Patch panels in offices and data rooms hold many sockets that stay empty for years and fill with dust. Installers need an unshielded Category 6A jack (RJ45) with a shutter that the plug opens and that closes by itself. The contacts must be visible while it is shut. The installer ends a four-pair cable on site with ordinary hand tools, and can redo it.

The panel takes a front of 15.4 x 17.8 mm from behind. It stops the upper corners 2.5 mm behind the front, outside the middle 11 mm and above 16.4 mm, and latches behind the top and bottom edges at 13 mm. Plugs follow IEC 60603-7: body 11.7 x 6.6 mm, latch shoulder 5.89 mm behind the body's front, nose up to 2.34 mm longer. Wires are solid, 22 to 26 AWG (0.64 to 0.40 mm); jackets are 5.5 to 7.5 mm.

We are a connector maker with die casting, turning, stamping, moulding, welding and automatic assembly, and suppliers of plating, circuits, springs, cable, adhesives and machined parts.

| Target | Value |
|---|---|
| Yearly volume | 500,000 |
| Room in panel | 16.5 x 18.5 mm, 42 mm deep |
| Mass | 10 g at most |
| Near-end crosstalk, mated, 100 MHz | 54 dB or better |
| Crosstalk between neighbouring jacks | Category 6A |
| Force on each plug blade | 0.98 N or more |
| Pull on latched plug; on cable | 50 N each |
| Play of latched plug | 1.1 mm at most |
| Plug insertion | 20 N at most |
| Gaps round the shut shutter | 1 mm at most |
| Power over Ethernet | 100 W at up to 57 V, 0.48 A per conductor |
| Life | 2,000 matings |
| Service | -10 to 60 °C, indoors |
| Plastics | UL 94 V-0 |
| Factory cost | €2.20 at most |

The designer's answer:

Sizes are in mm. "Back" is measured from the jack's face, "up" from its underside.

**1. What the jack has to carry**

Two pulls of 50 N run through it: one from the plug's latch to the panel, one from the cable's jacket to the panel. Power takes 0.48 A in each conductor, out on four and back on four. Crosstalk of 54 dB means that no more than 2 thousandths of a signal may reach another pair.

**2. A shutter with nowhere to go**

A sliding shutter must rise by its own height. Two heights of 6.83, a 1.0 roof and a 1.4 floor leave 1.7 of the 17.8 face for contacts under the plug. One contact's bend alone needs about 3.0. A door that opens outward would hang in front of the panel beside every cord.

So the door swings 90° inward and lies under the roof. Its pivot is 2.45 back and 15.03 up. Its foot sweeps a radius of 9.1, which clears the plug's buffers, whose nearest edge is 9.4 from the pivot. It is clear polycarbonate, so the contacts show through.

**3. The door is also the ceiling and the catch**

A fixed ceiling with latch teeth would stand in the door's path. The open door therefore forms them itself: rails 6.83 above the mouth's floor, latch slots 6.3 and 4.06 wide, and two catch faces 2.4 back.

- Each catch face is 1.12 x 0.85, so 50 N gives 50 / 1.9 = 26 MPa.
- The pull leaves the door by a ledge behind a block under the housing's roof. The gap there is 0.1, and the pivot pockets are oblong, so the ledge bears before the pivots do.
- Where the block's deeper middle crosses it, the door's web is 0.87 x 6.3. Alone it would see 50 / 5.5 = 9 MPa.
- Two buffers in the housing stop the plug's body 8.6 back and keep a push off the pivots. That leaves 6.2 for a body of 5.89.

**4. A plug must not wedge the door**

A long nose meets the door's recessed middle close under the pivot, where its lever is short. A cove 0.35 deep makes it meet the door at a slant. Ramps 0.28 deep in the rails do the same for short noses. I estimate that the door wedges only above a friction of 0.53 in the worst case; dry polycarbonate has about 0.5. This margin is thin.

**5. Shutting it again**

A torsion spring of 0.2 stainless wire sits round the left pivot, with about five turns at a mean radius of 1.15. Wound 55° past rest, it gives 190,000 x 0.2⁴ x 0.96 / (64 x 2.3 x 4.95) = 0.4 N·mm. With the door open it gives 1.05 N·mm, or 0.13 N at the door's foot. A gasket would add drag and cost, and the brief allows gaps of up to 1 mm.

**6. Long springs in a short jack**

The contacts fold back on themselves. That puts about 16 mm of working spring between blade and anchor into a depth of 9. The strip is phosphor bronze in spring temper, 0.4 thick and 0.65 wide, narrowing to 0.49 under the blade. Each tip is preloaded under the comb.

I estimate 1.06 N on the highest blade and 2.0 N on the lowest. Stiffness goes with thickness cubed, so a 0.3 strip would give 1.06 x 0.42 = 0.45 N. The highest load, at a lever of about 5, gives 2.0 x 5 / (0.65 x 0.4² / 6) = 580 MPa, and nearer 650 with the bend's curvature. Yield is 700.

For 2,000 matings the arm carries thick gold over nickel. The rest has a flash only, which serves the cost target.

**7. Undoing the plug's crosstalk**

The plug couples pair 3-6 into its neighbours. Correcting this only on the main board would act about 17 mm along the contact from the blade, which is late at 500 MHz. A thin FR4 circuit, 0.12 thick, is soldered across the contacts' noses, 6 mm from the blades. It is a branch, so it carries no supply current.

Odd and even contacts run in two rows, 5.8 and 4.3 up, which adds coupling of the right sign. A four-layer board 1.6 thick is to hold the later stages. Neither circuit's tracks are in the model yet.

**8. Eight wires, one squeeze**

Punching wires down one by one needs a special tool. Here a cap holds all eight wires, and parallel pliers press it onto eight insulation displacement contacts (IDCs). I estimate 200 to 300 N.

The IDC slot is 0.32, which is 20% under the thinnest wire. Thick wire sets the tines slightly, so a later wire must be of the same gauge or thicker.

**9. Holding the cable**

A clip slides down over the jacket and latches in steps of 0.6, at gaps from 4 to 8.2, for jackets of 5.5 to 7.5. The pull goes from clip to cap, then to a hook on the rear housing's finger: 50 / (5 x 0.44) = 23 MPa with the cap at the bottom of its play. Four barbs pass it to the front housing at 50 / (4 x 2.8 x 0.5) = 9 MPa. To redo the cable, a blade lifts the finger and frees the cap.

**10. A light shell that still screens its neighbours**

A zinc shell with 1 mm walls would weigh about 68 x 38 x 1 mm³ x 6.6 g/cm³ = 17 g, and would need earthing. The mass target rules it out. The housings, cap and clip are V-0 polycarbonate, which also stands 60 °C, as it softens near 145. A painted aluminium foil on each side screens the next jack.

**Making 500,000 a year**

- Polycarbonate pieces: injection moulded with 0.5° draft. The front housing, door and rear housing each need two side slides, the cap one top slide, the clip none.
- Sled that carries the contacts: PBT-GF30 V-0, because it sits beside soldered joints. Its ribs are staked over the contacts.
- Contacts: stamped, formed and plated on carriers, with bend radii of at least twice the thickness.
- IDCs: progressive die, tin plated.
- Foils: blanked from a roll.
- Bought: both circuits, the springs and the plating.

**Order of assembly**

1. Put the spring on its slotted boss, hook its loop on the door's peg outside the mouth, and snap the door in ajar.
2. Lay the stepped contacts, sled and straight contacts together, and stake them.
3. Solder the thin circuit to the noses, then the board to the tails.
4. Press the IDCs in from the board's other side.
5. Slide this insert into the front housing.
6. Snap on the rear housing; four pips crush by 0.04 and clamp the board.
7. Stick on the foils and test.
8. Start the clip in the cap and pack the cap loose.

**Check against the brief**

| Target | Verdict |
|---|---|
| Room | met: 16.0 x 18.0 x 38.1 over the foils and the face's rib, in 16.5 x 18.5 x 42 |
| Panel | drawn to it: face 15.4 x 17.8, corners cut 2.5 deep, latch edges 13 back; to be tried |
| Mass | met: about 7 g of the 10 allowed |
| Crosstalk, 54 dB | to be tested; estimated at 1 thousandth between pairs 3-6 and 4-5, but other pairs have under 1 dB in hand |
| Neighbouring jacks | to be tested |
| Blade force | to be tested; lowest estimate 1.06 N, which a strip 0.01 thinner cuts to 0.98, the least allowed; if samples fall short, it must be wider than 0.65 |
| 50 N pulls | tension and bearing worked out above; bending of the open door and the finger still to be worked out, then tested |
| Play | met: 6.2 - 5.89 + 0.1 = 0.41, under 1.1 |
| Insertion | to be tested; a long nose may need 15 N to swing the door, and the contacts' drag must be added |
| Gaps round the shutter | met: widest 0.54 against 1, with the door pushed to one side |
| 100 W | to be tested |
| 2,000 matings | to be tested |
| -10 to 60 °C | to be tested |
| V-0 | not shown: a rating starts at a listed thickness, so the door needs a clear grade rated at its thinnest walls, about 0.3 round the spring, or thicker walls there |
| 500,000 a year | not shown; cavities and cycle times to be worked out |
| €2.20 | not costed; served by moulded snap joints, foils instead of a shell, and thick gold on the arms only |

Weak spots still open, to be closed before release:

- The circuits will need drawing, then trimming on an analyser.
- Long-nosed plugs may wedge the door; it needs a steeper cove or a slicker plastic.
- A plug that keeps its full width to the nose's tip would meet the buffers before it latches. The buyer must say whether such plugs are in use; if so, the buffers and the door's stops must change.
- The contacts' noses work near yield and are bent along the strip's rolling direction, so they must be checked for cracks; a larger nose radius would ease both.

design.py (build123d, millimetres) builds the pieces and their assembly, and ends with product, the parts list, where each made piece names the folder of its shop programs. Its other words: bodies: what moves as one, the first standing still; joins: how the copies of a body hold; joints: a tree, each at 0 in the pose drawn; after: joints that move first; holds_by: the pair that keeps a setting, or hand, or load; flexible: thin and springy; stops: copies that meet at the end of a range; springs: their two ends; order: each copy with the way it comes from, and how far; show: about six seconds of the product at work; stands: false if it is held, hung or bolted down; mounted: what a wall, door or bench holds; set: formed after fitting; comes_out: pulls right out; part_of: the larger machine; limbs: a latch, tab or flap that bends as part of its piece; yearly: how many are made in a year; spec: the ratings, loads, sizes and flows of such a product; turn: leaves its place by turning; tools: tool points with their payload.

FILE: design.py
"""Shuttered Category 6A RJ45 jack module. The face is at y = 0, the cable comes from +y."""
from math import asin, cos, degrees, radians, sin, sqrt, tan

from build123d import *


# A pair of numbers is a span (from, to), unless its comment says otherwise
DRAFT = 0.5
SLOPE = tan(radians(DRAFT))
LENGTH = 38.1
REAR, FRONT = 1, -1

# IEC 60603-7 (RJ45) jack
MOUTH_W = 12.04  # narrows to 11.89 at the plug's nose, with 0.5 degree of draft for the standard's 0.25
PLUG_ROOM_H, PLUG_ROOM_L, CATCH_Y = 6.83, 6.2, 2.4  # the catch is on the open door; the room behind it allows for the pivots' play
LATCH_W, LEVER_W = 6.3, 4.06
PITCH = 1.02
PIN_X = {pin: (4.5 - pin) * PITCH for pin in range(1, 9)}

# Front housing
BODY_W, BODY_H, BODY_L = 15.8, 18, 13
FACE_W, FACE_Z = 15.4, (BODY_L * SLOPE, BODY_H - BODY_L * SLOPE)
FLOOR, ROOF, LEAD_IN = 6.45, FACE_Z[1] - 1, 0.75
TONGUE_W, NOTCH_Z, NOTCH_L, RELIEF_L = 11, 16.4, 2.5, 3.2
RIB_W, RIB_Z, RIB_H = 13.7, (5.2, 5.7), 0.25
RECESS_W, RECESS_Z, RECESS_L = 5.6, (1.7, 3.3), 1.2
COMB_Y, COMB_SLOT, COMB_MOUTH = (11.2, 12.25), 0.65, 0.8
COMB_Z = (7.45, 8.7, 11.4)  # tips of its teeth, their roots, its top
CREST_Y, CREST_Z = (11.55, 12.6), (9.8, 12.4)  # the wall above the comb
FRONT_WALL, SHELF_L, SHELF_Z = 2.25, 2.8, 5.25  # the mouth's floor is a shelf over the sled
BAY_W, BAY_Z = 12.4, (1.4, 6.65)  # the sled's bay
BLOCK_Y, BLOCK_Z = (8.2, 9.4), 16.1  # retention block, which takes a pull on the plug
KEEL_W, KEEL_Z = 6.4, 15.7  # its deeper middle
BUFFER_W, BUFFER_Z = 1.7, 7.9  # two buffers stop the plug's lower corners and take a push
EAR_T, EAR_END, EAR_DROP = 1.15, 19.5, 1.2
WINDOW_Y, WINDOW_H, WINDOW_Z = (15.8, 18), 3.4, (4, 12.5)  # two snap windows a side, centred at each z
KEY_Z, KEY_R, KEY_NOTCH_R = 9.5, 0.6, 0.75  # keys that locate the board

# Door, about its pivot
RAIL, RAIL_R, HUB = 1.75, 0.25, 1.65  # the rails' face lies RAIL before the pivot
CAM_DEPTH, CAM_Z = 0.28, (-2.2, -1, 0)  # a ramp in each rail keeps the plug's lever long, so that it can't wedge
PIVOT_Y, PIVOT_Z = 2.45, FLOOR + PLUG_ROOM_H + RAIL
BOSS_D, BOSS_SLOT, PIVOT_PLAY, BOSS_SNAP = 1.85, 0.3, 0.2, 0.3
PIVOT_FLOAT = 0.15  # the pockets are oblong, so that a pull reaches the block before the bosses
BOSS_TIPS = (-3.7, 4.95)  # x, left and right
DOOR_W, DOOR_L, DOOR_TOP, CORE_X = 11.2, 8.3, HUB - PIVOT_FLOAT, 4.2
POCKET_X = -4.72
CATCH_AT, CATCH_DEPTH = CATCH_Y - PIVOT_Y, 1.4  # latch stops
STOP_AT, STOP_H = CATCH_AT + PLUG_ROOM_L, 0.6  # plug stops
WEB_T, WEB_FACE, WEB_SLOPE = 1.2, (0.5, -0.3), (-2.5, -4.4)  # the recessed middle: y at its top and its foot, z of its slope
COVE_Y, COVE_Z, COVE_R = 0.85, (-0.35, -0.85), (1.5, 3)  # a cove with two radii meets the plug's nose at a slant, so that it can't wedge
LEDGE_AT, LEDGE_H = BLOCK_Y[1] + 0.1 - PIVOT_Y, RAIL
LUG_L, LUG_H = 1.15, 0.7  # closing stops
PEG_D, PEG_L = 1.05, 0.8
GATE_Z = DOOR_TOP - 0.3  # a flat behind the right hub's top sinks the gate, so that its vestige clears the roof
FITTING_ANGLE = 20  # the door goes in ajar, so that its closing stops pass over the floor

# Torsion spring. Slack, its loop stands 1.4 out of the mouth, where the door's peg is hooked in from the side
WIRE, COIL_R, COIL_PITCH, COIL_X, TURNS = 0.2, 1.15, 0.205, -5.88, 5
LEG_L, LEG_LEAN, LOOP_R, LOOP_ANGLE, LOOP_END = 5, 9, 0.7, 190, 1.1
CROSS_R, CROSS_TIP, PRELOAD = 0.35, -0.35, 55  # the cross leg, and degrees of preload
CROSS_ANGLE = 90 + degrees(asin(CROSS_R / (COIL_R - CROSS_R)))
CROSS_END = sqrt((COIL_R - CROSS_R) ** 2 - CROSS_R**2)
COIL_ANGLE = TURNS * 360 + 90 + LEG_LEAN - CROSS_ANGLE
LEG_X = COIL_X + COIL_PITCH * COIL_ANGLE / 360

# Contacts. Each is held only at its tail, so that arm, nose and leg all spring, and its tip is preloaded under the comb.
# A plug presses it with 1 to 2 N at about 22 degrees, anywhere between its latch and the buffers.
# The odd (straight) and even (stepped) legs run in two rows, which couples 3 with 5 and 4 with 6, against the plug's crosstalk.
STRIP_T, STRIP_W, BEND_R = 0.4, 0.49, 0.8  # IEC 60603-7: 0.45 to 0.495 wide where the plug touches
SPRING_W, TAIL_L, ARM_L = 0.65, 2.15, 7.75  # it is wider between tail and arm
TOUCH_Y, TOUCH_Z, ARM_ANGLE = 7.65, 7.85, 26  # the arm's top at rest, under the blade of a latched plug
NOSE_Y, TIP_Y, TAIL_Y = 2.7, 11.9, 15.1
ROW_Z, NOSE_R, LEG_ANGLE, NOSE_PRELOAD = (5.8, 4.3), (1.2, 1.6), (23, 0), (3.5, 4)  # straight and stepped; the last two in degrees
STEP_Y, STEP_ANGLE = 11, 45
STRAIGHT, STEPPED = 0, 1
PINS = (1, 3, 5, 7), (2, 4, 6, 8)

# Sled, and the flexible circuit on the contacts' noses
SLED_W, SLED_Y, SLED_Z, RUNNER_GAP = 12.1, (2.45, 12.95), (1.5, 6.5), 9
RAMP_Y, RAMP_Z, BAR_Y = (4.3, 6.1), 5.1, (11.9, 12.9)
BAR_Z = (ROW_Z[STEPPED] - STRIP_T / 2, ROW_Z[STRAIGHT] + STRIP_T / 2)
STAKE_Y, STAKE_T = (12.1, 12.85), 0.35
FLEX_W, FLEX_Z, FLEX_T = 8.7, (1.9, 5.1), 0.12

# Board and insulation displacement contacts (IDCs)
BOARD_W, BOARD_Z, BOARD_T = 13.3, (0.7, 17.2), 1.6
BOARD_BACK = BODY_L + BOARD_T
CONTACT_HOLE, IDC_HOLE = 0.8, 1  # as plated: the contacts are soldered, the IDCs' sprung eyes pressed in (IEC 60352-5)
AXIS_Z, IDC_ROW, IDC_X = 7.55, 4.9, (-4.3, -1.6, 1.6, 4.3)
IDC_Z = (AXIS_Z - IDC_ROW, AXIS_Z + IDC_ROW)
IDC_T, IDC_W, IDC_L, IDC_SHOULDER = 0.4, 1.9, 10.3, 2.3
IDC_SLOT, IDC_SLOT_L, IDC_TIP_W = 0.32, 4, 1.7  # for 22 to 26 AWG; the tines are short, so that they cut through the insulation
IDC_MOUTH, IDC_TAIL, IDC_EYE = (1.05, 0.7), (1.2, 1.9), (0.5, 1.25)  # width and length of each

# Rear housing and foil
NECK_W, NECK_Z, NECK_WALL = 13.45, (0.6, 16.4), 1.15
PIP_H, PIP_X, PIP_CRUSH = 0.3, 5, 0.04  # four pips press on the board, and crush as the barbs latch
PLATE_Y, SOCKET_Y = (19.2, 20.6), (EAR_END + 0.2, 32)
SOCKET_W, SOCKET_H = BODY_W - 2 * SLOPE * (SOCKET_Y[0] - BODY_L), 15.2
BARB_X, VEE_Y, VEE_H = 7.3, 27.5, (2.5, 11.5)  # the notch's height at its root and at its mouth
FINGER_W, FINGER_GAP = 7.5, 1.3
HOOK_W, HOOK_Y, HOOK_Z, HOOK_PLAY = 5, 30.6, 13.3, 0.25
RAKE = 0.1  # of the hook's and the teeth's holding faces, so that a load draws them in
FOIL_T, FOIL_EDGE = 0.1, 0.6
FUNNEL = 0.4  # lead-in on the plate's slots, the socket's rim and the cap's nose

# Wire cap
CAP_W, CAP_H, CAP_Y, CAP_PLAY, FLANGE_W = 13.2, 12.6, (20.8, LENGTH - RIB_H), 0.1, 15.8
CAP_Z = (AXIS_Z - CAP_H / 2, AXIS_Z + CAP_H / 2)
BULKHEAD_Y, CHAMBER_W, CHAMBER_Z = (25.8, 27.2), 10.6, (3.35, 11.75)
JAW_T, SPINE_T, SPINE_Y = 2.75, 1.05, 23
PASSAGE = (3.6, 2.8)  # width and height, for one twisted pair
WIRE_SLOT, WIRE_SEAT, POCKET_T, POCKET_LEAD = 1.35, 23, IDC_T + 0.2, 0.25
NIB_GAP, NIB_T = 0.7, 0.5  # two nibs in each slot bite into insulation of 0.8 to 1.35
CAP_KEY = (1, 0.8, 5.5)  # width, height and length
SADDLE_R, SADDLE_Z, SADDLE_W = 4, 2.6, 6  # for jackets of 5 to 8
BITE_W, BITE_H, BITE_Y = 4.4, 0.5, ((32.3, 33.1), (33.8, 34.6))  # two grooves in the saddle, whose rear edges bite the jacket
GUIDE_Y, GUIDE_W = (32.95, 34.85), 13.7
TOOTH_PITCH, TOOTH_H, TEETH, TOOTH_Z, WELL_Z = 0.6, 0.5, 9, 5.85, 1.6
RACK_END, SCALLOP_Z = 36.45, (4.6, 11.7)  # room for two fingers at the clip's tabs; above and below it the cap is pressed home

# Strain relief clip, on the racks' lowest teeth. It latches up to a gap of 8.2, with its pawls above the cable's middle
CLIP_T, CLIP_BAR, CLIP_GAP = 1.7, (12.8, 14.3), 4
ANVIL_W, ARCH_T, ANVIL_RAKE = 6.4, 1.4, 0.5
CLIP_Y, CLIP_DROP, CLIP_TRAVEL = (sum(GUIDE_Y) - CLIP_T) / 2, 0.3, 9.5  # it drops past the tooth by CLIP_DROP
GUIDE_LEG_W, GUIDE_LEG_Z = 1.05, 7.2
PAWL_T, PAWL_X, PAWL_Z, TAB_H = 1.1, CHAMBER_W / 2 - 0.05, TOOTH_Z - 0.03, 2


def across(y, width, zs, xs=(0,), way=REAR, radius=0):
    """Rectangles across the jack at y, one about each x, that extrude toward its rear or its front."""
    with BuildSketch(Plane((0, y, 0), x_dir=(-way, 0, 0), z_dir=(0, way, 0))) as sketch:
        with Locations([(-way * x, sum(zs) / 2) for x in xs]):
            if radius:
                RectangleRounded(width, zs[1] - zs[0], radius)
            else:
                Rectangle(width, zs[1] - zs[0])
    return sketch.sketch


def downward(z, width, ys, xs):
    """Level rectangles at z, one about each x, that extrude downward."""
    with BuildSketch(Plane((0, 0, z), x_dir=(-1, 0, 0), z_dir=(0, 0, -1))) as sketch:
        with Locations([(-x, sum(ys) / 2) for x in xs]):
            Rectangle(width, ys[1] - ys[0])
    return sketch.sketch


def outline(plane, points):
    """A polygon on a plane; a third number rounds that corner."""
    with BuildSketch(plane) as sketch:
        Polygon([p[:2] for p in points], align=None)
        for u, v, radius in (p for p in points if len(p) == 3):
            fillet(sketch.vertices().sort_by_distance((u, v, 0))[0], radius)
    return sketch.sketch


def drafted(sketch, length, angle=DRAFT):
    """A sketch extruded with draft on its sides, so that it narrows."""
    prisms = [(Solid.extrude(face, face.normal_at() * length), Plane(face)) for face in sketch.faces()]
    return [prism.draft([f for f in prism.faces() if abs(f.normal_at().dot(base.z_dir)) < 0.5], base, angle) for prism, base in prisms]


def both(x):
    return -x, x


def mirrored(side):
    """A whole outline from the points of its right side."""
    return side + [(-x, *rest) for x, *rest in reversed(side)]


def about(middle, size):
    return middle - size / 2, middle + size / 2


def rear_core():
    """The room in the front housing that opens to the rear."""
    lane_z = about(PIVOT_Z, BOSS_D + 0.25)
    with BuildPart() as room:
        add(drafted(across(BODY_L, BAY_W, BAY_Z, way=FRONT), BODY_L - SHELF_L))
        extrude(across(SHELF_L, BAY_W - 0.2, (BAY_Z[0] + 0.1, SHELF_Z), way=FRONT), SHELF_L - FRONT_WALL)
        extrude(across(BODY_L, BAY_W - 0.1, (BAY_Z[1] - 1, CREST_Z[1] + 1), way=FRONT), BODY_L - CREST_Y[1])
        extrude(across(BODY_L, BAY_W - 0.1, (BAY_Z[1] - 1, CREST_Z[0]), way=FRONT), BODY_L - COMB_Y[1])
        add(drafted(across(BODY_L, BAY_W - 0.1, (CREST_Z[1], ROOF - 0.04), way=FRONT), BODY_L - BLOCK_Y[1]))
        # Lanes from which the backs of the pivot bosses are moulded
        add(drafted(across(BODY_L, 2.8, lane_z, both(BAY_W / 2 - 1.4), FRONT), BODY_L - PIVOT_Y))
        # The comb's slots flare toward the rear, and lead the contacts in
        add(drafted(across(COMB_Y[1], COMB_MOUTH, (BAY_Z[1] - 1, COMB_Z[1] + (COMB_MOUTH - COMB_SLOT) / 2), PIN_X.values(), FRONT), 0.3, 14))
    return room.part


def snap_windows():
    with BuildSketch(Plane.YZ) as sketch:
        with Locations([(sum(WINDOW_Y) / 2, z) for z in WINDOW_Z]):
            RectangleRounded(WINDOW_Y[1] - WINDOW_Y[0], WINDOW_H, 0.3)
    return sketch.sketch


def make_front_housing():
    ear_x, ear_l = (BODY_W - EAR_T) / 2, EAR_END - BODY_L
    with BuildPart() as housing:
        flare = (BODY_W - FACE_W) / 2
        Wedge(FACE_W, BODY_L, FACE_Z[1] - FACE_Z[0], -flare, -FACE_Z[0], FACE_W + flare, BODY_H - FACE_Z[0], align=(Align.CENTER, Align.MIN, Align.MIN))
        # Mouth, corner notches, and the relief slots that let the walls spread over the door
        add(drafted(across(0, MOUTH_W, (FLOOR - SHELF_L * SLOPE, ROOF)), CREST_Y[0]), mode=Mode.SUBTRACT)
        add(drafted(across(0, 3, (NOTCH_Z, BODY_H + 1), both(TONGUE_W / 2 + 1.5)), NOTCH_L), mode=Mode.SUBTRACT)
        slot_x = (MOUTH_W + TONGUE_W) / 4
        add(drafted(across(0, (MOUTH_W - TONGUE_W) / 2, (NOTCH_Z, BODY_H + 1), both(slot_x)), RELIEF_L), mode=Mode.SUBTRACT)
        rim = housing.edges().filter_by_position(Axis.Y, -0.01, 0.01).filter_by_position(Axis.Z, FLOOR - 1, NOTCH_Z - 1)
        fillet(rim.filter_by_position(Axis.X, *both(MOUTH_W / 2 + 0.1)), LEAD_IN)
        chamfer(housing.edges().filter_by(Axis.X).sort_by_distance((0, 0, ROOF))[0], 0.15)
        # Rib and recess on the face
        extrude(across(0, RIB_W, RIB_Z, way=FRONT, radius=0.2), RIB_H)
        add(drafted(across(0, RECESS_W, RECESS_Z, radius=0.35), RECESS_L), mode=Mode.SUBTRACT)
        # Comb that guides the contacts' tips, the buffers, and the retention block
        extrude(across(COMB_Y[0], BAY_W, (FLOOR, COMB_Z[2])), CREST_Y[0] - COMB_Y[0])
        extrude(across(BLOCK_Y[0], BAY_W, (BLOCK_Z, ROOF)), BLOCK_Y[1] - BLOCK_Y[0])
        extrude(across(BLOCK_Y[0], KEEL_W, (KEEL_Z, ROOF)), BLOCK_Y[1] - BLOCK_Y[0])
        extrude(across(PIVOT_Y + STOP_AT, BUFFER_W, (FLOOR, BUFFER_Z), both((BAY_W - BUFFER_W) / 2)), COMB_Y[0] - PIVOT_Y - STOP_AT)
        add(rear_core(), mode=Mode.SUBTRACT)
        extrude(across(COMB_Y[0], COMB_SLOT, (FLOOR, COMB_Z[1]), PIN_X.values()), COMB_Y[1] - COMB_Y[0], mode=Mode.SUBTRACT)
        extrude(across(COMB_Y[0], 7 * PITCH, (FLOOR, COMB_Z[0])), COMB_Y[1] - COMB_Y[0], mode=Mode.SUBTRACT)
        # Pivot bosses; the long one is slotted for the spring's cross leg
        for tip, wall in zip(BOSS_TIPS, both(BAY_W / 2)):
            with Locations(Location(((tip + wall) / 2, PIVOT_Y, PIVOT_Z), (0, 90, 0))):
                Cylinder(BOSS_D / 2, abs(wall - tip))
        chamfer([e for e in housing.edges().filter_by(GeomType.CIRCLE) if round(e.center().X, 3) in BOSS_TIPS], 0.1)
        slot = across(PIVOT_Y + CROSS_TIP + 0.05, 3, about(PIVOT_Z, BOSS_SLOT), [COIL_X - WIRE / 2 - 0.03 + 1.5], FRONT)
        extrude(slot, BOSS_D / 2, mode=Mode.SUBTRACT)
        # Ears with snap windows, and keys for the board
        add(drafted(across(BODY_L, EAR_T, (0, BODY_H), both(ear_x)), ear_l))
        slant = [(BODY_L, BODY_H), (EAR_END, BODY_H - EAR_DROP), (EAR_END, BODY_H)]
        extrude(outline(Plane.YZ, slant), BODY_W, both=True, mode=Mode.SUBTRACT)
        extrude(snap_windows(), BODY_W, both=True, mode=Mode.SUBTRACT)
        with BuildSketch(Plane.XZ.offset(-BODY_L)):
            with Locations([(x, KEY_Z) for x in both(BOARD_W / 2 + 0.1)]):
                Circle(KEY_R)
        extrude(amount=0.2 - BOARD_T)
    return housing.part


def leg_point(along, inward=0):
    """(y, z) from the pivot of a point so far along the spring's leg, and so far behind it."""
    c, s = cos(radians(LEG_LEAN)), sin(radians(LEG_LEAN))
    return (inward - COIL_R) * c + along * s, (inward - COIL_R) * s - along * c


def latch_channel():
    """The door's recessed middle: the RJ45 latch slots, 6.3 and 4.06 wide, and the two latch stops between them."""
    face, top, foot = -RAIL - 1, DOOR_TOP + 1, -DOOR_L - 1
    stop = CATCH_DEPTH - RAIL
    cove = [(WEB_FACE[0], COVE_Z[0]), (COVE_Y, COVE_Z[1], COVE_R[0]), (COVE_Y, WEB_SLOPE[0], COVE_R[1])]
    web = [*cove, (WEB_FACE[1], WEB_SLOPE[1]), (WEB_FACE[1], foot), (face, foot)]
    with BuildPart() as channel:
        lead_in = [(face, top), (stop + 0.35, top), (stop + 0.35, DOOR_TOP), (stop, DOOR_TOP - 0.4)]
        extrude(outline(Plane.YZ, [*lead_in, (stop, -CATCH_AT), (WEB_FACE[0], -CATCH_AT), *web]), LATCH_W / 2, both=True)
        extrude(across(face, LEVER_W, (-CATCH_AT, top)), WEB_FACE[0] - face)
    return channel.part


def make_door():
    half, pocket_r = DOOR_W / 2, COIL_R + WIRE / 2 + 0.05
    with BuildPart() as door:
        cam = [(-RAIL, CAM_Z[0]), (CAM_DEPTH - RAIL, CAM_Z[1]), (-RAIL, CAM_Z[2])]
        front = [(-RAIL - STOP_H, -DOOR_L, 0.9), (-RAIL - STOP_H, -STOP_AT), (-RAIL, -STOP_AT), *cam, (-RAIL, DOOR_TOP, 0.5)]
        back = [(HUB, DOOR_TOP, HUB), (HUB, -LEDGE_AT), (LEDGE_H, -LEDGE_AT), (LEDGE_H, -DOOR_L, 0.5)]
        extrude(outline(Plane.YZ, front + back), half, both=True)
        add(latch_channel(), mode=Mode.SUBTRACT)
        lip = [(LATCH_W / 2, 0.5 - RAIL), (LATCH_W / 2, -RAIL, RAIL_R), (CORE_X, -RAIL), (CORE_X, -RAIL - 1)]
        extrude(outline(Plane.XY.offset(-STOP_AT), mirrored(lip)), STOP_AT + HUB, mode=Mode.SUBTRACT)
        # A pad behind the cove keeps the web thick enough to fill
        extrude(across(HUB, LATCH_W, (WEB_SLOPE[1], sum(COVE_Z) / 2)), LEDGE_H - HUB)
        hollow = [(COVE_Y + WEB_T, WEB_SLOPE[0]), (WEB_FACE[1] + WEB_T, WEB_SLOPE[1]), (WEB_FACE[1] + WEB_T, -LEDGE_AT), (COVE_Y + WEB_T, -LEDGE_AT)]
        extrude(outline(Plane.YZ, hollow), LATCH_W / 2, both=True, mode=Mode.SUBTRACT)
        # The retention block lies in this groove when the door is open
        for z, width in ((BLOCK_Z, DOOR_W), (KEEL_Z, KEEL_W + 0.5)):
            extrude(across(z - PIVOT_Z - 0.1, width, (-LEDGE_AT, PIVOT_Y - BLOCK_Y[0] + 0.5)), HUB, mode=Mode.SUBTRACT)
        # Left rail: the spring's pocket, whose sloping wall bears on the leg, and the peg for its loop
        with BuildSketch(Plane.YZ.offset(-half)):
            Circle(pocket_r)
            heel = leg_point(LEG_L, -WIRE / 2)
            Polygon((-0.5, 0), (-pocket_r + 0.02, -0.2), heel, (heel[0], -LEDGE_AT), (2, -LEDGE_AT), (2, 2), (-0.5, 2), align=None)
        extrude(amount=half + POCKET_X, mode=Mode.SUBTRACT)
        with BuildSketch(Plane.YZ.offset(POCKET_X)):
            with Locations(leg_point(LEG_L, LOOP_R)):
                Circle(PEG_D / 2)
        extrude(amount=-PEG_L)
        # Right rail: cored out under its hub, with the gate's flat on top
        extrude(across(WEB_T - RAIL, 2, (-LEDGE_AT, -HUB - PIVOT_FLOAT), [CORE_X + 1]), 3, mode=Mode.SUBTRACT)
        extrude(across(0, CORE_X - LATCH_W / 2, (GATE_Z, HUB), [(CORE_X + LATCH_W / 2) / 2]), HUB, mode=Mode.SUBTRACT)
        # Pivot pockets, each with a ramp that leads its boss in from behind
        for tip, way in zip(BOSS_TIPS, (-1, 1)):
            floor, crest = tip - way * 0.12, tip + way * BOSS_SNAP
            with BuildSketch(Plane.YZ.offset(floor)):
                SlotCenterPoint((0, -PIVOT_FLOAT / 2), (0, 0), BOSS_D + PIVOT_PLAY)
            extrude(amount=way * 1.5, mode=Mode.SUBTRACT)
            ramp = [(crest, 0), (crest, 1.1), (floor, 2.2), (crest + way, 2.2), (crest + way, 0)]
            extrude(outline(Plane.XY.rotated((-FITTING_ANGLE, 0, 0)), ramp), BOSS_D / 2, both=True, mode=Mode.SUBTRACT)
        # Closing stops, which meet the rear edge of the mouth's floor
        lug_y, lug_z = SHELF_L - PIVOT_Y, -DOOR_L - LUG_H
        lug = [(lug_y, -DOOR_L + 0.5), (lug_y, lug_z), (lug_y + LUG_L, lug_z, 0.5), (lug_y + LUG_L, -DOOR_L + 0.5)]
        for x in (-half, RUNNER_GAP / 2):
            extrude(outline(Plane.YZ.offset(x), lug), half - RUNNER_GAP / 2)
    return door.part

def make_spring():
    """A right-handed coil, which winds tighter as the door opens. Drawn about z; its x is the jack's y."""
    start, end = Plane.XY.offset(COIL_X), Plane.XY.offset(LEG_X)
    with BuildLine(start) as cross:
        Line((CROSS_TIP, 0), (-CROSS_END, 0))
        JernArc((-CROSS_END, 0), (-1, 0), CROSS_R, CROSS_ANGLE)
    coil = Pos(0, 0, COIL_X) * Rot(0, 0, 90 + CROSS_ANGLE) * Helix(COIL_PITCH, LEG_X - COIL_X, COIL_R)
    with BuildLine(end) as leg:
        straight = Line(leg_point(0), leg_point(LEG_L))
        loop = JernArc(straight @ 1, straight % 1, LOOP_R, LOOP_ANGLE)
        Line(loop @ 1, loop @ 1 + (loop % 1) * LOOP_END)
    with BuildPart() as spring:
        with BuildSketch(Plane((CROSS_TIP, 0, COIL_X), z_dir=(-1, 0, 0))):
            Circle(WIRE / 2)
        sweep(path=Wire([*cross.edges(), *coil.edges(), *leg.edges()]))
    return spring.part


def contact_path(kind):
    """Corners (y, z) of a contact's middle line from tail to tip, and the inner radius of each bend."""
    arm, leg, row, tip_z = radians(ARM_ANGLE), radians(LEG_ANGLE[kind]), ROW_Z[kind], COMB_Z[1] - STRIP_T / 2
    corner_y = NOSE_Y + NOSE_R[kind] + STRIP_T - (NOSE_R[kind] + STRIP_T / 2) * cos((arm + leg) / 2) / sin((arm - leg) / 2)
    corner_z = TOUCH_Z - STRIP_T / 2 / cos(arm) + (corner_y - TOUCH_Y) * tan(arm)
    if kind == STEPPED:
        root = [(STEP_Y, row), (STEP_Y - (row - corner_z) / tan(radians(STEP_ANGLE)), corner_z)]
    else:
        root = [(corner_y + (row - corner_z) / tan(leg), row)]
    knee = (corner_y + (tip_z - corner_z) / tan(arm), tip_z)
    return [(TAIL_Y, row), *root, (corner_y, corner_z), knee, (TIP_Y, tip_z)], [*[BEND_R] * len(root), NOSE_R[kind], BEND_R]


def contact(kind):
    corners, radii = contact_path(kind)
    whole = Wire(FilletPolyline(corners, radius=[r + STRIP_T / 2 for r in radii]).edges())
    with BuildPart() as strip:
        for line, width in ((whole, STRIP_W), (whole.trim(TAIL_L / whole.length, 1 - ARM_L / whole.length), SPRING_W)):
            with BuildSketch(Plane.YZ):
                trace(line, line_width=STRIP_T)
            extrude(amount=width / 2, both=True)
        chamfer(strip.edges().filter_by(Axis.Z).group_by(Axis.Y)[-1], 0.1)
    return strip.part


def make_straight_contact():
    return contact(STRAIGHT)


def make_stepped_contact():
    return contact(STEPPED)


def stakes():
    """The heads of the sled's ribs, which run together into a band over each contact."""
    with BuildPart(mode=Mode.PRIVATE) as heads:
        for pins, zs in zip(PINS, ((BAR_Z[1], BAR_Z[1] + STAKE_T), (BAR_Z[0] - STAKE_T, BAR_Z[0]))):
            extrude(across(STAKE_Y[0], PITCH + 0.3, zs, [PIN_X[pin] for pin in pins]), STAKE_Y[1] - STAKE_Y[0])
    return heads.part


def make_sled():
    runner_w = (SLED_W - RUNNER_GAP) / 2
    runners = both((SLED_W - runner_w) / 2)
    with BuildPart() as sled:
        # Two runners, which reach under the housing's shelf; their tops ramp up to carry the plug's nose
        add(drafted(downward(RAMP_Z, runner_w, SLED_Y, runners), RAMP_Z - SLED_Z[0]))
        top = [(RAMP_Y[0], RAMP_Z), (SLED_Y[1], RAMP_Z), (SLED_Y[1], SLED_Z[1]), (RAMP_Y[1], SLED_Z[1])]
        for x in runners:
            extrude(outline(Plane.YZ.offset(x), top), runner_w / 2, both=True)
        # Room for the lower IDCs' tails
        extrude(across(SLED_Y[1], SLED_W, (0, IDC_Z[0] + 0.6), way=FRONT), 0.5, mode=Mode.SUBTRACT)
        # A bar, with grooves above for the straight contacts and below for the stepped ones
        extrude(across(BAR_Y[0], RUNNER_GAP + 0.2, BAR_Z), BAR_Y[1] - BAR_Y[0])
        for pins, z in zip(PINS, ROW_Z):
            extrude(across(BAR_Y[0], SPRING_W + 0.05, about(z, STRIP_T), [PIN_X[pin] for pin in pins]), BAR_Y[1] - BAR_Y[0], mode=Mode.SUBTRACT)
        add(stakes())
    return sled.part


def make_flexible_circuit():
    with BuildPart() as flex:
        with BuildSketch():
            with Locations((0, sum(FLEX_Z) / 2)):
                Rectangle(FLEX_W, FLEX_Z[1] - FLEX_Z[0])
        extrude(amount=FLEX_T)
    return flex.part


def board_holes():
    """(x, z) of the contacts' holes and of the IDCs' holes, by pin: each pair has a quadrant of IDCs."""
    contacts = {pin: (PIN_X[pin], z) for pins, z in zip(PINS, ROW_Z) for pin in pins}
    idcs = dict(zip((8, 7, 1, 2, 5, 4, 6, 3), [(x, z) for z in IDC_Z for x in IDC_X]))
    return contacts, idcs


def make_board():
    with BuildPart() as board:
        with BuildSketch():
            with Locations((0, sum(BOARD_Z) / 2)):
                Rectangle(BOARD_W, BOARD_Z[1] - BOARD_Z[0])
            with Locations([(x, KEY_Z) for x in both(BOARD_W / 2)]):
                Circle(KEY_NOTCH_R, mode=Mode.SUBTRACT)
            for holes, d in zip(board_holes(), (CONTACT_HOLE, IDC_HOLE)):
                with Locations(list(holes.values())):
                    Circle(d / 2, mode=Mode.SUBTRACT)
        extrude(amount=BOARD_T)
    return board.part


def idc_outline():
    """Needle-eye tail, shoulders that the rear housing holds down, and fork; y = 0 on the back of the board."""
    bulge, shoulder = IDC_TAIL[0] / 2, PLATE_Y[0] - BOARD_BACK - 0.03
    tail = [(0.3, -IDC_TAIL[1]), (bulge, -BOARD_T / 2 - 0.35), (bulge, -BOARD_T / 2 + 0.35), (IDC_HOLE / 2 - 0.05, 0)]
    flank = [(IDC_SHOULDER / 2, 0), (IDC_SHOULDER / 2, shoulder), (IDC_W / 2, shoulder), (IDC_W / 2, IDC_L - 2), (IDC_TIP_W / 2, IDC_L)]
    fork = [(IDC_MOUTH[0] / 2, IDC_L), (IDC_SLOT / 2, IDC_L - IDC_MOUTH[1]), (IDC_SLOT / 2, IDC_L - IDC_SLOT_L, 0.15)]
    return mirrored(tail + flank + fork)


def make_idc():
    with BuildPart() as idc:
        extrude(outline(Plane.XY, idc_outline()), IDC_T / 2, both=True)
        with BuildSketch():
            with Locations((0, -BOARD_T / 2)):
                SlotOverall(IDC_EYE[1], IDC_EYE[0], rotation=90)
        extrude(amount=IDC_T, both=True, mode=Mode.SUBTRACT)
    return idc.part


def hook_window():
    """The lane through the rear housing's floor from which the hook's holding face is moulded."""
    zs = (HOOK_Z - 0.15, CAP_Z[1] + CAP_PLAY + 0.1)
    return drafted(across(PLATE_Y[0], HOOK_W + 0.3, zs), HOOK_Y - PLATE_Y[0])


def vee(edge=0):
    """The notch in each side of the rear housing, from its top down, moved in by edge."""
    (low, high), (foot, top) = about(AXIS_Z, VEE_H[0] + edge), about(AXIS_Z, VEE_H[1] + edge)
    return [(SOCKET_Y[1] - edge, top), (VEE_Y - edge, high), (VEE_Y - edge, low), (SOCKET_Y[1] - edge, foot)]


def make_rear_housing():
    depth, room_z, slot = SOCKET_Y[1] - PLATE_Y[1], about(AXIS_Z, CAP_H + 2 * CAP_PLAY), IDC_T / 2 + 0.1
    with BuildPart() as housing:
        # The neck holds the board by its pips; the socket takes the cap
        add(drafted(across(SOCKET_Y[0], NECK_W, NECK_Z, way=FRONT), SOCKET_Y[0] - BOARD_BACK - PIP_H))
        add(drafted(across(SOCKET_Y[0], SOCKET_W, (0, SOCKET_H)), SOCKET_Y[1] - SOCKET_Y[0]))
        neck_z = (NECK_Z[0] + NECK_WALL, NECK_Z[1] - NECK_WALL)
        add(drafted(across(BOARD_BACK, NECK_W - 2 * NECK_WALL, neck_z, radius=0.5), PLATE_Y[0] - BOARD_BACK), mode=Mode.SUBTRACT)
        add(drafted(across(SOCKET_Y[1], CAP_W + 2 * CAP_PLAY, room_z, way=FRONT, radius=0.4), depth), mode=Mode.SUBTRACT)
        rim = across(SOCKET_Y[1], CAP_W + 2 * (CAP_PLAY + FUNNEL), (room_z[0] - FUNNEL, room_z[1] + FUNNEL), way=FRONT, radius=1)
        add(drafted(rim, 2 * FUNNEL, 35), mode=Mode.SUBTRACT)
        with Locations([Location((x, BOARD_BACK + PIP_H, (a + b) / 2), (90, 0, 0)) for x in both(PIP_X) for a, b in zip(NECK_Z, neck_z)]):
            Cone(0.5, 0.2, PIP_H + PIP_CRUSH, align=(Align.CENTER, Align.CENTER, Align.MIN))
        extrude(outline(Plane.YZ, vee()), BODY_W, both=True, mode=Mode.SUBTRACT)
        for z in IDC_Z:
            lead = [(PLATE_Y[0], z - slot - FUNNEL), (PLATE_Y[0] + 2 * FUNNEL, z - slot), (PLATE_Y[1], z - slot)]
            for x in IDC_X:
                extrude(outline(Plane.YZ.offset(x), lead + [(y, 2 * z - h) for y, h in reversed(lead)]), IDC_W / 2 + 0.05, both=True, mode=Mode.SUBTRACT)
        # Retaining finger with its hook
        slits = across(SOCKET_Y[1], FINGER_GAP, (HOOK_Z, BODY_H), both((FINGER_W + FINGER_GAP) / 2), FRONT)
        add(drafted(slits, depth), mode=Mode.SUBTRACT)
        add(hook_window(), mode=Mode.SUBTRACT)
        hook = [(HOOK_Y - RAKE, HOOK_Z), (HOOK_Y + 0.3, HOOK_Z), (SOCKET_Y[1], room_z[1] + FUNNEL), (HOOK_Y, room_z[1] + FUNNEL), (HOOK_Y, room_z[1])]
        extrude(outline(Plane.YZ, hook), HOOK_W / 2, both=True)
        # Four barbs for the front housing's windows
        root, (ramp, face) = NECK_W / 2 - 0.1, (WINDOW_Y[0] + 0.2, WINDOW_Y[1])
        for z in WINDOW_Z:
            for way in both(1):
                barb = [(way * root, ramp), (way * BARB_X, face - 0.5), (way * BARB_X, face), (way * root, face)]
                extrude(outline(Plane.XY.offset(z), barb), WINDOW_H / 2 - 0.3, both=True)
    return housing.part


def guide_grooves():
    """The two grooves in the cap's flange, in which the clip runs."""
    legs = drafted(downward(CAP_Z[1], 2, GUIDE_Y, both(GUIDE_W / 2 - 1)), CAP_Z[1] - GUIDE_LEG_Z + CLIP_DROP)
    return legs + drafted(downward(CAP_Z[1], 1.8, GUIDE_Y, both(CHAMBER_W / 2)), CAP_Z[1] - WELL_Z)


def make_wire_cap():
    flange_l, rack_x = CAP_Y[1] - SOCKET_Y[1], CHAMBER_W / 2
    with BuildPart() as cap:
        add(drafted(across(SOCKET_Y[1], CAP_W, CAP_Z, way=FRONT, radius=0.7), SOCKET_Y[1] - CAP_Y[0]))
        chamfer(cap.edges().group_by(Axis.Y)[0], FUNNEL)
        add(drafted(across(SOCKET_Y[1], FLANGE_W, (0.2, CAP_Z[1]), radius=0.5), flange_l))
        extrude(across(CAP_Y[1], BODY_W + 1, SCALLOP_Z, way=FRONT), CAP_Y[1] - RACK_END, mode=Mode.SUBTRACT)
        # Front: two jaws with a spine between them, wire slots, and a pocket across each pair of slots for its IDCs
        low, high, lean = CAP_Z[0] + JAW_T, CAP_Z[1] - JAW_T, 0.05
        bay = [(CAP_Y[0], low), (BULKHEAD_Y[0], low + lean, 0.2), (BULKHEAD_Y[0], high - lean, 0.2), (CAP_Y[0], high)]
        extrude(outline(Plane.YZ, bay), CAP_W, both=True, mode=Mode.SUBTRACT)
        extrude(across(BULKHEAD_Y[0], SPINE_T, about(AXIS_Z, high - low + 1), way=FRONT), BULKHEAD_Y[0] - SPINE_Y)
        for z, height, width in ((0, BODY_H, NIB_GAP), (0, low - NIB_T, WIRE_SLOT), (high + NIB_T, JAW_T, WIRE_SLOT)):
            with BuildSketch(Plane.XY.offset(z)):
                with Locations([(x, CAP_Y[0]) for x in IDC_X]):
                    SlotOverall(2 * (WIRE_SEAT - CAP_Y[0]) + (WIRE_SLOT + width) / 2, width, rotation=90)
                    Rectangle(WIRE_SLOT - 0.15, WIRE_SLOT - 0.15, rotation=45)
            extrude(amount=height, mode=Mode.SUBTRACT)
        pocket_w, pocket_x = IDC_X[3] - IDC_X[2] + IDC_W + 0.4, both(sum(IDC_X[2:]) / 2)
        for z in IDC_Z:
            pockets = across(CAP_Y[0], pocket_w, about(z, POCKET_T), pocket_x)
            add(drafted(pockets, BOARD_BACK + IDC_L + 0.5 - CAP_Y[0]), mode=Mode.SUBTRACT)
            lead_ins = across(CAP_Y[0], pocket_w + 2 * POCKET_LEAD, about(z, POCKET_T + 2 * POCKET_LEAD), pocket_x)
            add(drafted(lead_ins, 2 * POCKET_LEAD, 30), mode=Mode.SUBTRACT)
        # Rear: the cable's chamber and saddle, and a funnel for each pair
        add(drafted(across(CAP_Y[1], CHAMBER_W, CHAMBER_Z, way=FRONT), CAP_Y[1] - BULKHEAD_Y[1]), mode=Mode.SUBTRACT)
        with Locations(Location((0, CAP_Y[1], SADDLE_Z + SADDLE_R), (90, 0, 0))):
            Cone(SADDLE_R, SADDLE_R - 0.1, CAP_Y[1] - BULKHEAD_Y[1], align=(Align.CENTER, Align.CENTER, Align.MIN), mode=Mode.SUBTRACT)
        for ys in BITE_Y:
            extrude(downward(AXIS_Z, BITE_W, ys, [0]), AXIS_Z - SADDLE_Z + BITE_H, mode=Mode.SUBTRACT)
        for z in about(AXIS_Z, PASSAGE[1] + SPINE_T):
            funnels = across(BULKHEAD_Y[1], PASSAGE[0], about(z, PASSAGE[1]), both((PASSAGE[0] + SPINE_T) / 2), FRONT, 1)
            add(drafted(funnels, BULKHEAD_Y[1] - BULKHEAD_Y[0], 2), mode=Mode.SUBTRACT)
        # Two keys, which run in the slits beside the finger and keep an upturned cap out, and the recess for the hook
        keys = across(SOCKET_Y[1], CAP_KEY[0], about(CAP_Z[1], 2 * CAP_KEY[1]), both((FINGER_W + FINGER_GAP) / 2), FRONT)
        add(drafted(keys, CAP_KEY[2]))
        lip, sole = HOOK_Y - HOOK_PLAY, HOOK_Z - 0.15
        recess = [(lip - RAKE, sole), (SOCKET_Y[1], sole), (SOCKET_Y[1], CAP_Z[1]), (lip, CAP_Z[1])]
        extrude(outline(Plane.YZ, recess), HOOK_W / 2 + 0.2, both=True, mode=Mode.SUBTRACT)
        # The clip's gate, its grooves, a well on each side of the saddle, and the two racks
        gate = across(CAP_Y[1], CHAMBER_W, (CHAMBER_Z[0], BODY_H), way=FRONT)
        add(drafted(gate, flange_l), mode=Mode.SUBTRACT)
        add(guide_grooves(), mode=Mode.SUBTRACT)
        wells = across(CAP_Y[1], rack_x - SADDLE_W / 2, (WELL_Z, AXIS_Z), both((rack_x + SADDLE_W / 2) / 2), FRONT)
        add(drafted(wells, CAP_Y[1] - GUIDE_Y[0]), mode=Mode.SUBTRACT)
        root_x, levels = rack_x + TOOTH_H, [TOOTH_Z + k * TOOTH_PITCH for k in range(TEETH + 1)]
        teeth = [point for z in levels for point in ((root_x, z + RAKE), (rack_x, z))][:-1]
        side = [(rack_x - 1, AXIS_Z), (rack_x - 1, WELL_Z), (root_x, WELL_Z), *teeth, (root_x, BODY_H)]
        racks = outline(Plane.XZ.offset(-CAP_Y[1]), mirrored(side))
        extrude(racks, CAP_Y[1] - GUIDE_Y[1] + 0.2, mode=Mode.SUBTRACT)
    return cap.part


def make_clip():
    (bar, top), foot, crown = CLIP_BAR, PAWL_Z - TOOTH_PITCH + 0.1, SADDLE_Z + CLIP_GAP
    guide_x, face = GUIDE_W / 2 - 0.15, Plane((0, CLIP_Y, 0), x_dir=(-1, 0, 0), z_dir=(0, 1, 0))
    with BuildPart() as clip:
        # Anvil: an arch on two posts, whose raked front edge bites the jacket. A blade reaches the cap's latch through it
        add(drafted(across(CLIP_Y, ANVIL_W, (crown - 1, top)), CLIP_T))
        with Locations(Location((0, CLIP_Y, crown - SADDLE_R), (-90, 0, 0))):
            Cone(SADDLE_R, SADDLE_R + ANVIL_RAKE, CLIP_T, align=(Align.CENTER, Align.CENTER, Align.MIN), mode=Mode.SUBTRACT)
        add(drafted(across(CLIP_Y + CLIP_T, ANVIL_W - 2 * ARCH_T, (crown + ARCH_T, bar), way=FRONT, radius=0.5), CLIP_T), mode=Mode.SUBTRACT)
        # Bar and guide legs
        add(drafted(across(CLIP_Y, 2 * guide_x, CLIP_BAR), CLIP_T))
        add(drafted(across(CLIP_Y, GUIDE_LEG_W, (GUIDE_LEG_Z, top), both(guide_x - GUIDE_LEG_W / 2)), CLIP_T))
        # Two pawls, each with two barbs and a tab to squeeze
        barbs = [point for z in (PAWL_Z, PAWL_Z + TOOTH_PITCH) for point in ((PAWL_X + TOOTH_H, z + RAKE), (PAWL_X, z))]
        side = [(PAWL_X - PAWL_T, bar, 0.3), (PAWL_X - PAWL_T, foot), (PAWL_X, foot), *barbs, (PAWL_X, top)]
        add(drafted(outline(face, mirrored(side)), RACK_END - CLIP_Y))
        add(drafted(across(CLIP_Y, PAWL_T, (foot, foot + TAB_H), both(PAWL_X - PAWL_T / 2)), CAP_Y[1] - 0.15 - CLIP_Y))
    return clip.part


def foil_outline():
    """In the flat: x runs back from the front housing's body, y up from the wire cap's axis."""
    half, notch = AXIS_Z - FOIL_EDGE, [(y - BODY_L, z - AXIS_Z, 0.3) for y, z in vee(FOIL_EDGE)]
    return [(0.2, -half, 0.5), (0.2, half, 0.5), (notch[0][0], half, 0.5), *notch, (notch[0][0], -half, 0.5)]


def make_foil():
    with BuildPart() as foil:
        extrude(outline(Plane.XY, foil_outline()), FOIL_T)
    return foil.part


if __name__ == "__main__":
    pivot = Location((0, PIVOT_Y, PIVOT_Z))
    straight, stepped, idc, foil = make_straight_contact(), make_stepped_contact(), make_idc(), make_foil()
    sides = [Plane((s * BODY_W / 2, BODY_L, AXIS_Z), x_dir=(-s * SLOPE, 1, 0), z_dir=(s, SLOPE, 0)).location for s in both(1)]
    assembly = Compound(children=[
        Location() * make_front_housing(),  # Front housing-1
        pivot * make_door(),  # Door-1
        pivot * Plane.YZ.location * make_spring(),  # Torsion spring-1
        Location() * make_sled(),  # Sled-1
        *[Location((PIN_X[pin], 0, 0)) * straight for pin in PINS[STRAIGHT]],  # Straight contact
        *[Location((PIN_X[pin], 0, 0)) * stepped for pin in PINS[STEPPED]],  # Stepped contact
        Location((0, NOSE_Y - FLEX_T, 0), (90, 180, 0)) * make_flexible_circuit(),  # Flexible circuit-1
        Location((0, BOARD_BACK, 0), (90, 0, 0)) * make_board(),  # Board-1
        *[Location((x, BOARD_BACK, z)) * idc for z in IDC_Z for x in IDC_X],  # IDC
        Location() * make_rear_housing(),  # Rear housing-1
        *[side * foil for side in sides],  # Foil
        Location() * make_wire_cap(),  # Wire cap-1
        Location() * make_clip(),  # Clip-1
    ])

VIOLET = "#ad54c6 plastic"
CONTACTS = [f"{kind} contact-{k}" for kind in ("Straight", "Stepped") for k in range(1, 5)]
IDCS = [f"IDC-{k}" for k in range(1, 9)]
LOOP_Y, LOOP_Z = leg_point(LEG_L, -WIRE / 2)
FREE_PAWLS = {"left pawl": 5, "right pawl": 5}
FINGER_LIFT = 5.4
BEAMS, BEAM_BEND = {f"beam {pin}": copy for pin, copy in zip(sum(PINS, ()), CONTACTS)}, 6

product = {
    "name": "Shuttered Category 6A RJ45 jack module",
    "yearly": 500000,
    "pieces": {
        "Front housing": {"folder": "front_housing", "material": "PC V0", "finish": VIOLET},
        "Door": {"folder": "door", "material": "PC V0", "finish": "clear"},
        "Torsion spring": {"folder": "spring", "material": "stainless spring steel 301", "finish": "stainless steel", "flexible": True},
        "Sled": {"folder": "sled", "material": "PBT-GF30 V0", "finish": "grey plastic", "set": True},
        # The contacts are C5210 bronze in spring temper (yield 700 MPa or more)
        "Straight contact": {"folder": "straight_contact", "material": "phosphor bronze", "finish": "gold"},
        "Stepped contact": {"folder": "stepped_contact", "material": "phosphor bronze", "finish": "gold"},
        "Flexible circuit": {"folder": "flex", "material": "FR4"},
        "Board": {"folder": "board", "material": "FR4"},
        "IDC": {"folder": "idc", "material": "phosphor bronze", "finish": "tin"},
        "Rear housing": {"folder": "rear_housing", "material": "PC V0", "finish": VIOLET},
        "Foil": {"folder": "foil", "material": "aluminium 1050-H14", "finish": "light grey paint"},
        "Wire cap": {"folder": "wire_cap", "material": "PC V0", "finish": "#2a62c8 plastic"},
        "Clip": {"folder": "clip", "material": "PC V0", "finish": "#2a62c8 plastic"},
    },
    "bodies": {"frame": ["Front housing-1"], "door": ["Door-1"], "cap": ["Wire cap-1"], "clip": ["Clip-1"]},
    "joins": [
        ["Rear housing-1", "Front housing-1", "snap"],
        ["Door-1", "Front housing-1", "snap"],
        *[[copy, "Board-1", "press"] for copy in IDCS],
        *[[copy, board, "solder"] for copy in CONTACTS for board in ("Board-1", "Flexible circuit-1")],
        *[["Sled-1", copy, "stake"] for copy in CONTACTS],
        *[[f"Foil-{k}", "Rear housing-1", "glue"] for k in (1, 2)],  # each also sticks to an ear of the front housing
    ],

    "joints": [
        {"name": "shutter", "type": "hinge", "on": "frame", "moves": "door", "at": [0, PIVOT_Y, PIVOT_Z], "axis": [1, 0, 0], "range": [0, 90]},
        {"name": "cap", "type": "slide", "on": "frame", "moves": "cap", "at": [0, SOCKET_Y[1], AXIS_Z], "axis": [0, 1, 0], "range": [0, 13],
         "comes_out": True, "after": {"finger": FINGER_LIFT}, "holds_by": ["finger", "Wire cap-1"]},
        {"name": "clip", "type": "slide", "on": "cap", "moves": "clip", "at": [0, sum(GUIDE_Y) / 2, AXIS_Z], "axis": [0, 0, 1], "range": [-CLIP_DROP, CLIP_TRAVEL],
         "comes_out": True, "after": FREE_PAWLS, "holds_by": ["left pawl", "Wire cap-1"]},  # both pawls hold
    ],
    "limbs": [  # each bends along its whole length, a contact also round its nose and along its leg
        {"name": "finger", "of": "Rear housing-1", "box": [[-FINGER_W / 2 - 0.3, PLATE_Y[1], HOOK_Z - 0.1], [FINGER_W / 2 + 0.3, SOCKET_Y[1] + 0.1, SOCKET_H]],
         "at": [0, PLATE_Y[1], SOCKET_H - 0.6], "axis": [1, 0, 0], "range": [0, FINGER_LIFT]},
        *[{"name": name, "of": "Clip-1", "box": [[s * (PAWL_X - 0.45) - 1, CLIP_Y - 0.1, WELL_Z], [s * (PAWL_X - 0.45) + 1, LENGTH, CLIP_BAR[0]]],
           "at": [s * (PAWL_X - PAWL_T / 2), GUIDE_Y[1], CLIP_BAR[0]], "axis": [0, s, 0], "range": [0, angle]} for s, (name, angle) in zip(both(1), FREE_PAWLS.items())],
        *[{"name": name, "of": copy, "box": [[-STRIP_W, NOSE_Y, BAR_Z[1] + 0.05], [STRIP_W, TIP_Y + 0.1, COMB_Z[1] + 0.1]],
           "at": [0, NOSE_Y + STRIP_T, RAMP_Z], "axis": [-1, 0, 0], "range": [0, BEAM_BEND]} for name, copy in BEAMS.items()],
    ],
    "stops": [
        {"joint": "shutter", "at": 0, "between": ["Door-1", "Front housing-1"]},
        {"joint": "shutter", "at": 90, "between": ["Door-1", "Front housing-1"]},
        {"joint": "cap", "at": 0, "between": ["Wire cap-1", "Rear housing-1"]},
        {"joint": "clip", "at": -CLIP_DROP, "between": ["Clip-1", "Wire cap-1"]},
    ],
    "springs": [{"copy": "Torsion spring-1", "from": ["frame", [COIL_X, PIVOT_Y + CROSS_TIP, PIVOT_Z]], "to": ["door", [LEG_X, PIVOT_Y + LOOP_Y, PIVOT_Z + LOOP_Z]]}],
    "order": [
        {"put": ["Front housing-1"]},
        {"put": ["Torsion spring-1"], "path": [[3, 0, 0], [0, -8, 0]]},
        # The spring's loop is hooked on the peg outside the mouth, and the door snaps over the left boss first, then the right
        {"put": ["Door-1"], "turn": {"at": [0, PIVOT_Y, PIVOT_Z], "axis": [1, 0, 0], "angle": FITTING_ANGLE}, "from": [0, -1, 0], "travel": 9},
        {"group": "insert", "steps": [
            {"put": CONTACTS[4:]},
            {"put": ["Sled-1"], "path": [[0, 0, 0.8], [0, 14, 0]]},
            {"put": CONTACTS[:4], "path": [[0, 0, 0.8], [0, -14, 0]]},
            {"put": ["Flexible circuit-1"], "from": [0, -1, 0], "travel": 3},
            {"put": ["Board-1"], "from": [0, 1, 0], "travel": 5},
            *[{"put": IDCS[k::2], "from": [0, 1, 0], "travel": 13} for k in (0, 1)],
        ]},
        {"put": ["@insert"], "from": [0, 1, 0], "travel": 20},
        {"put": ["Rear housing-1"], "from": [0, 1, 0], "travel": 13},
        {"put": ["Foil-1"], "from": [-1, 0, 0], "travel": 4},
        {"put": ["Foil-2"], "from": [1, 0, 0], "travel": 4},
        # The cap is packed loose; the installer laces the cable into it and closes the clip, then presses it in
        {"group": "termination", "steps": [{"put": ["Wire cap-1"]}, {"put": ["Clip-1"], "from": [0, 0, 1], "travel": CLIP_TRAVEL}]},
        {"put": ["@termination"], "from": [0, 1, 0], "travel": 13},
    ],
    "show": [
        {"move": {"shutter": 90}, "seconds": 1.2},
        {"move": dict.fromkeys(BEAMS, BEAM_BEND), "seconds": 0.4},
        {"move": dict.fromkeys(BEAMS, 0), "seconds": 0.4},
        {"move": {"shutter": 0}, "seconds": 0.5},
        {"move": {"finger": FINGER_LIFT} | FREE_PAWLS, "seconds": 0.3},
        {"move": {"cap": 13, "clip": 5}, "seconds": 1},
        {"move": {"clip": 0}, "seconds": 0.5},
        {"move": dict.fromkeys(FREE_PAWLS, 0), "seconds": 0.2},
        {"move": {"cap": 0}, "seconds": 1},
        {"move": {"finger": 0}, "seconds": 0.2},
    ],
    "stands": False,
    "mounted": ["Front housing-1"],  # the panel stops its corner notches, and latches behind its roof and floor
    "part_of": "patch panel",
    "spec": {
        "size": [16, LENGTH, 18],
        "grams": 7,
        "volts": 57,
        "watts": 0.1,  # its own loss while it passes 100 W
        # A pull on the latched plug, which reaches the block through the open door, and one on the cable
        "loads": [{"on": "Front housing-1", "newtons": 50, "way": [0, -1, 0], "at": [0, BLOCK_Y[1], BLOCK_Z]},
                  {"on": "Wire cap-1", "newtons": 50, "way": [0, 1, 0], "at": [0, GUIDE_Y[1], SADDLE_Z]}],
        "mates": [["Front housing-1", "RJ45 jack"]],  # the open door forms its ceiling, latch slots, catch and stops
        "swap": {"pull": [0, 1, 0], "grip": "Rear housing-1", "tools": True},  # a small screwdriver lifts the panel's latch
        "amps": {"Straight contact-1": 0.48, "Stepped contact-1": 0.48, "IDC-1": 0.48},  # in all eight paths
    },
}
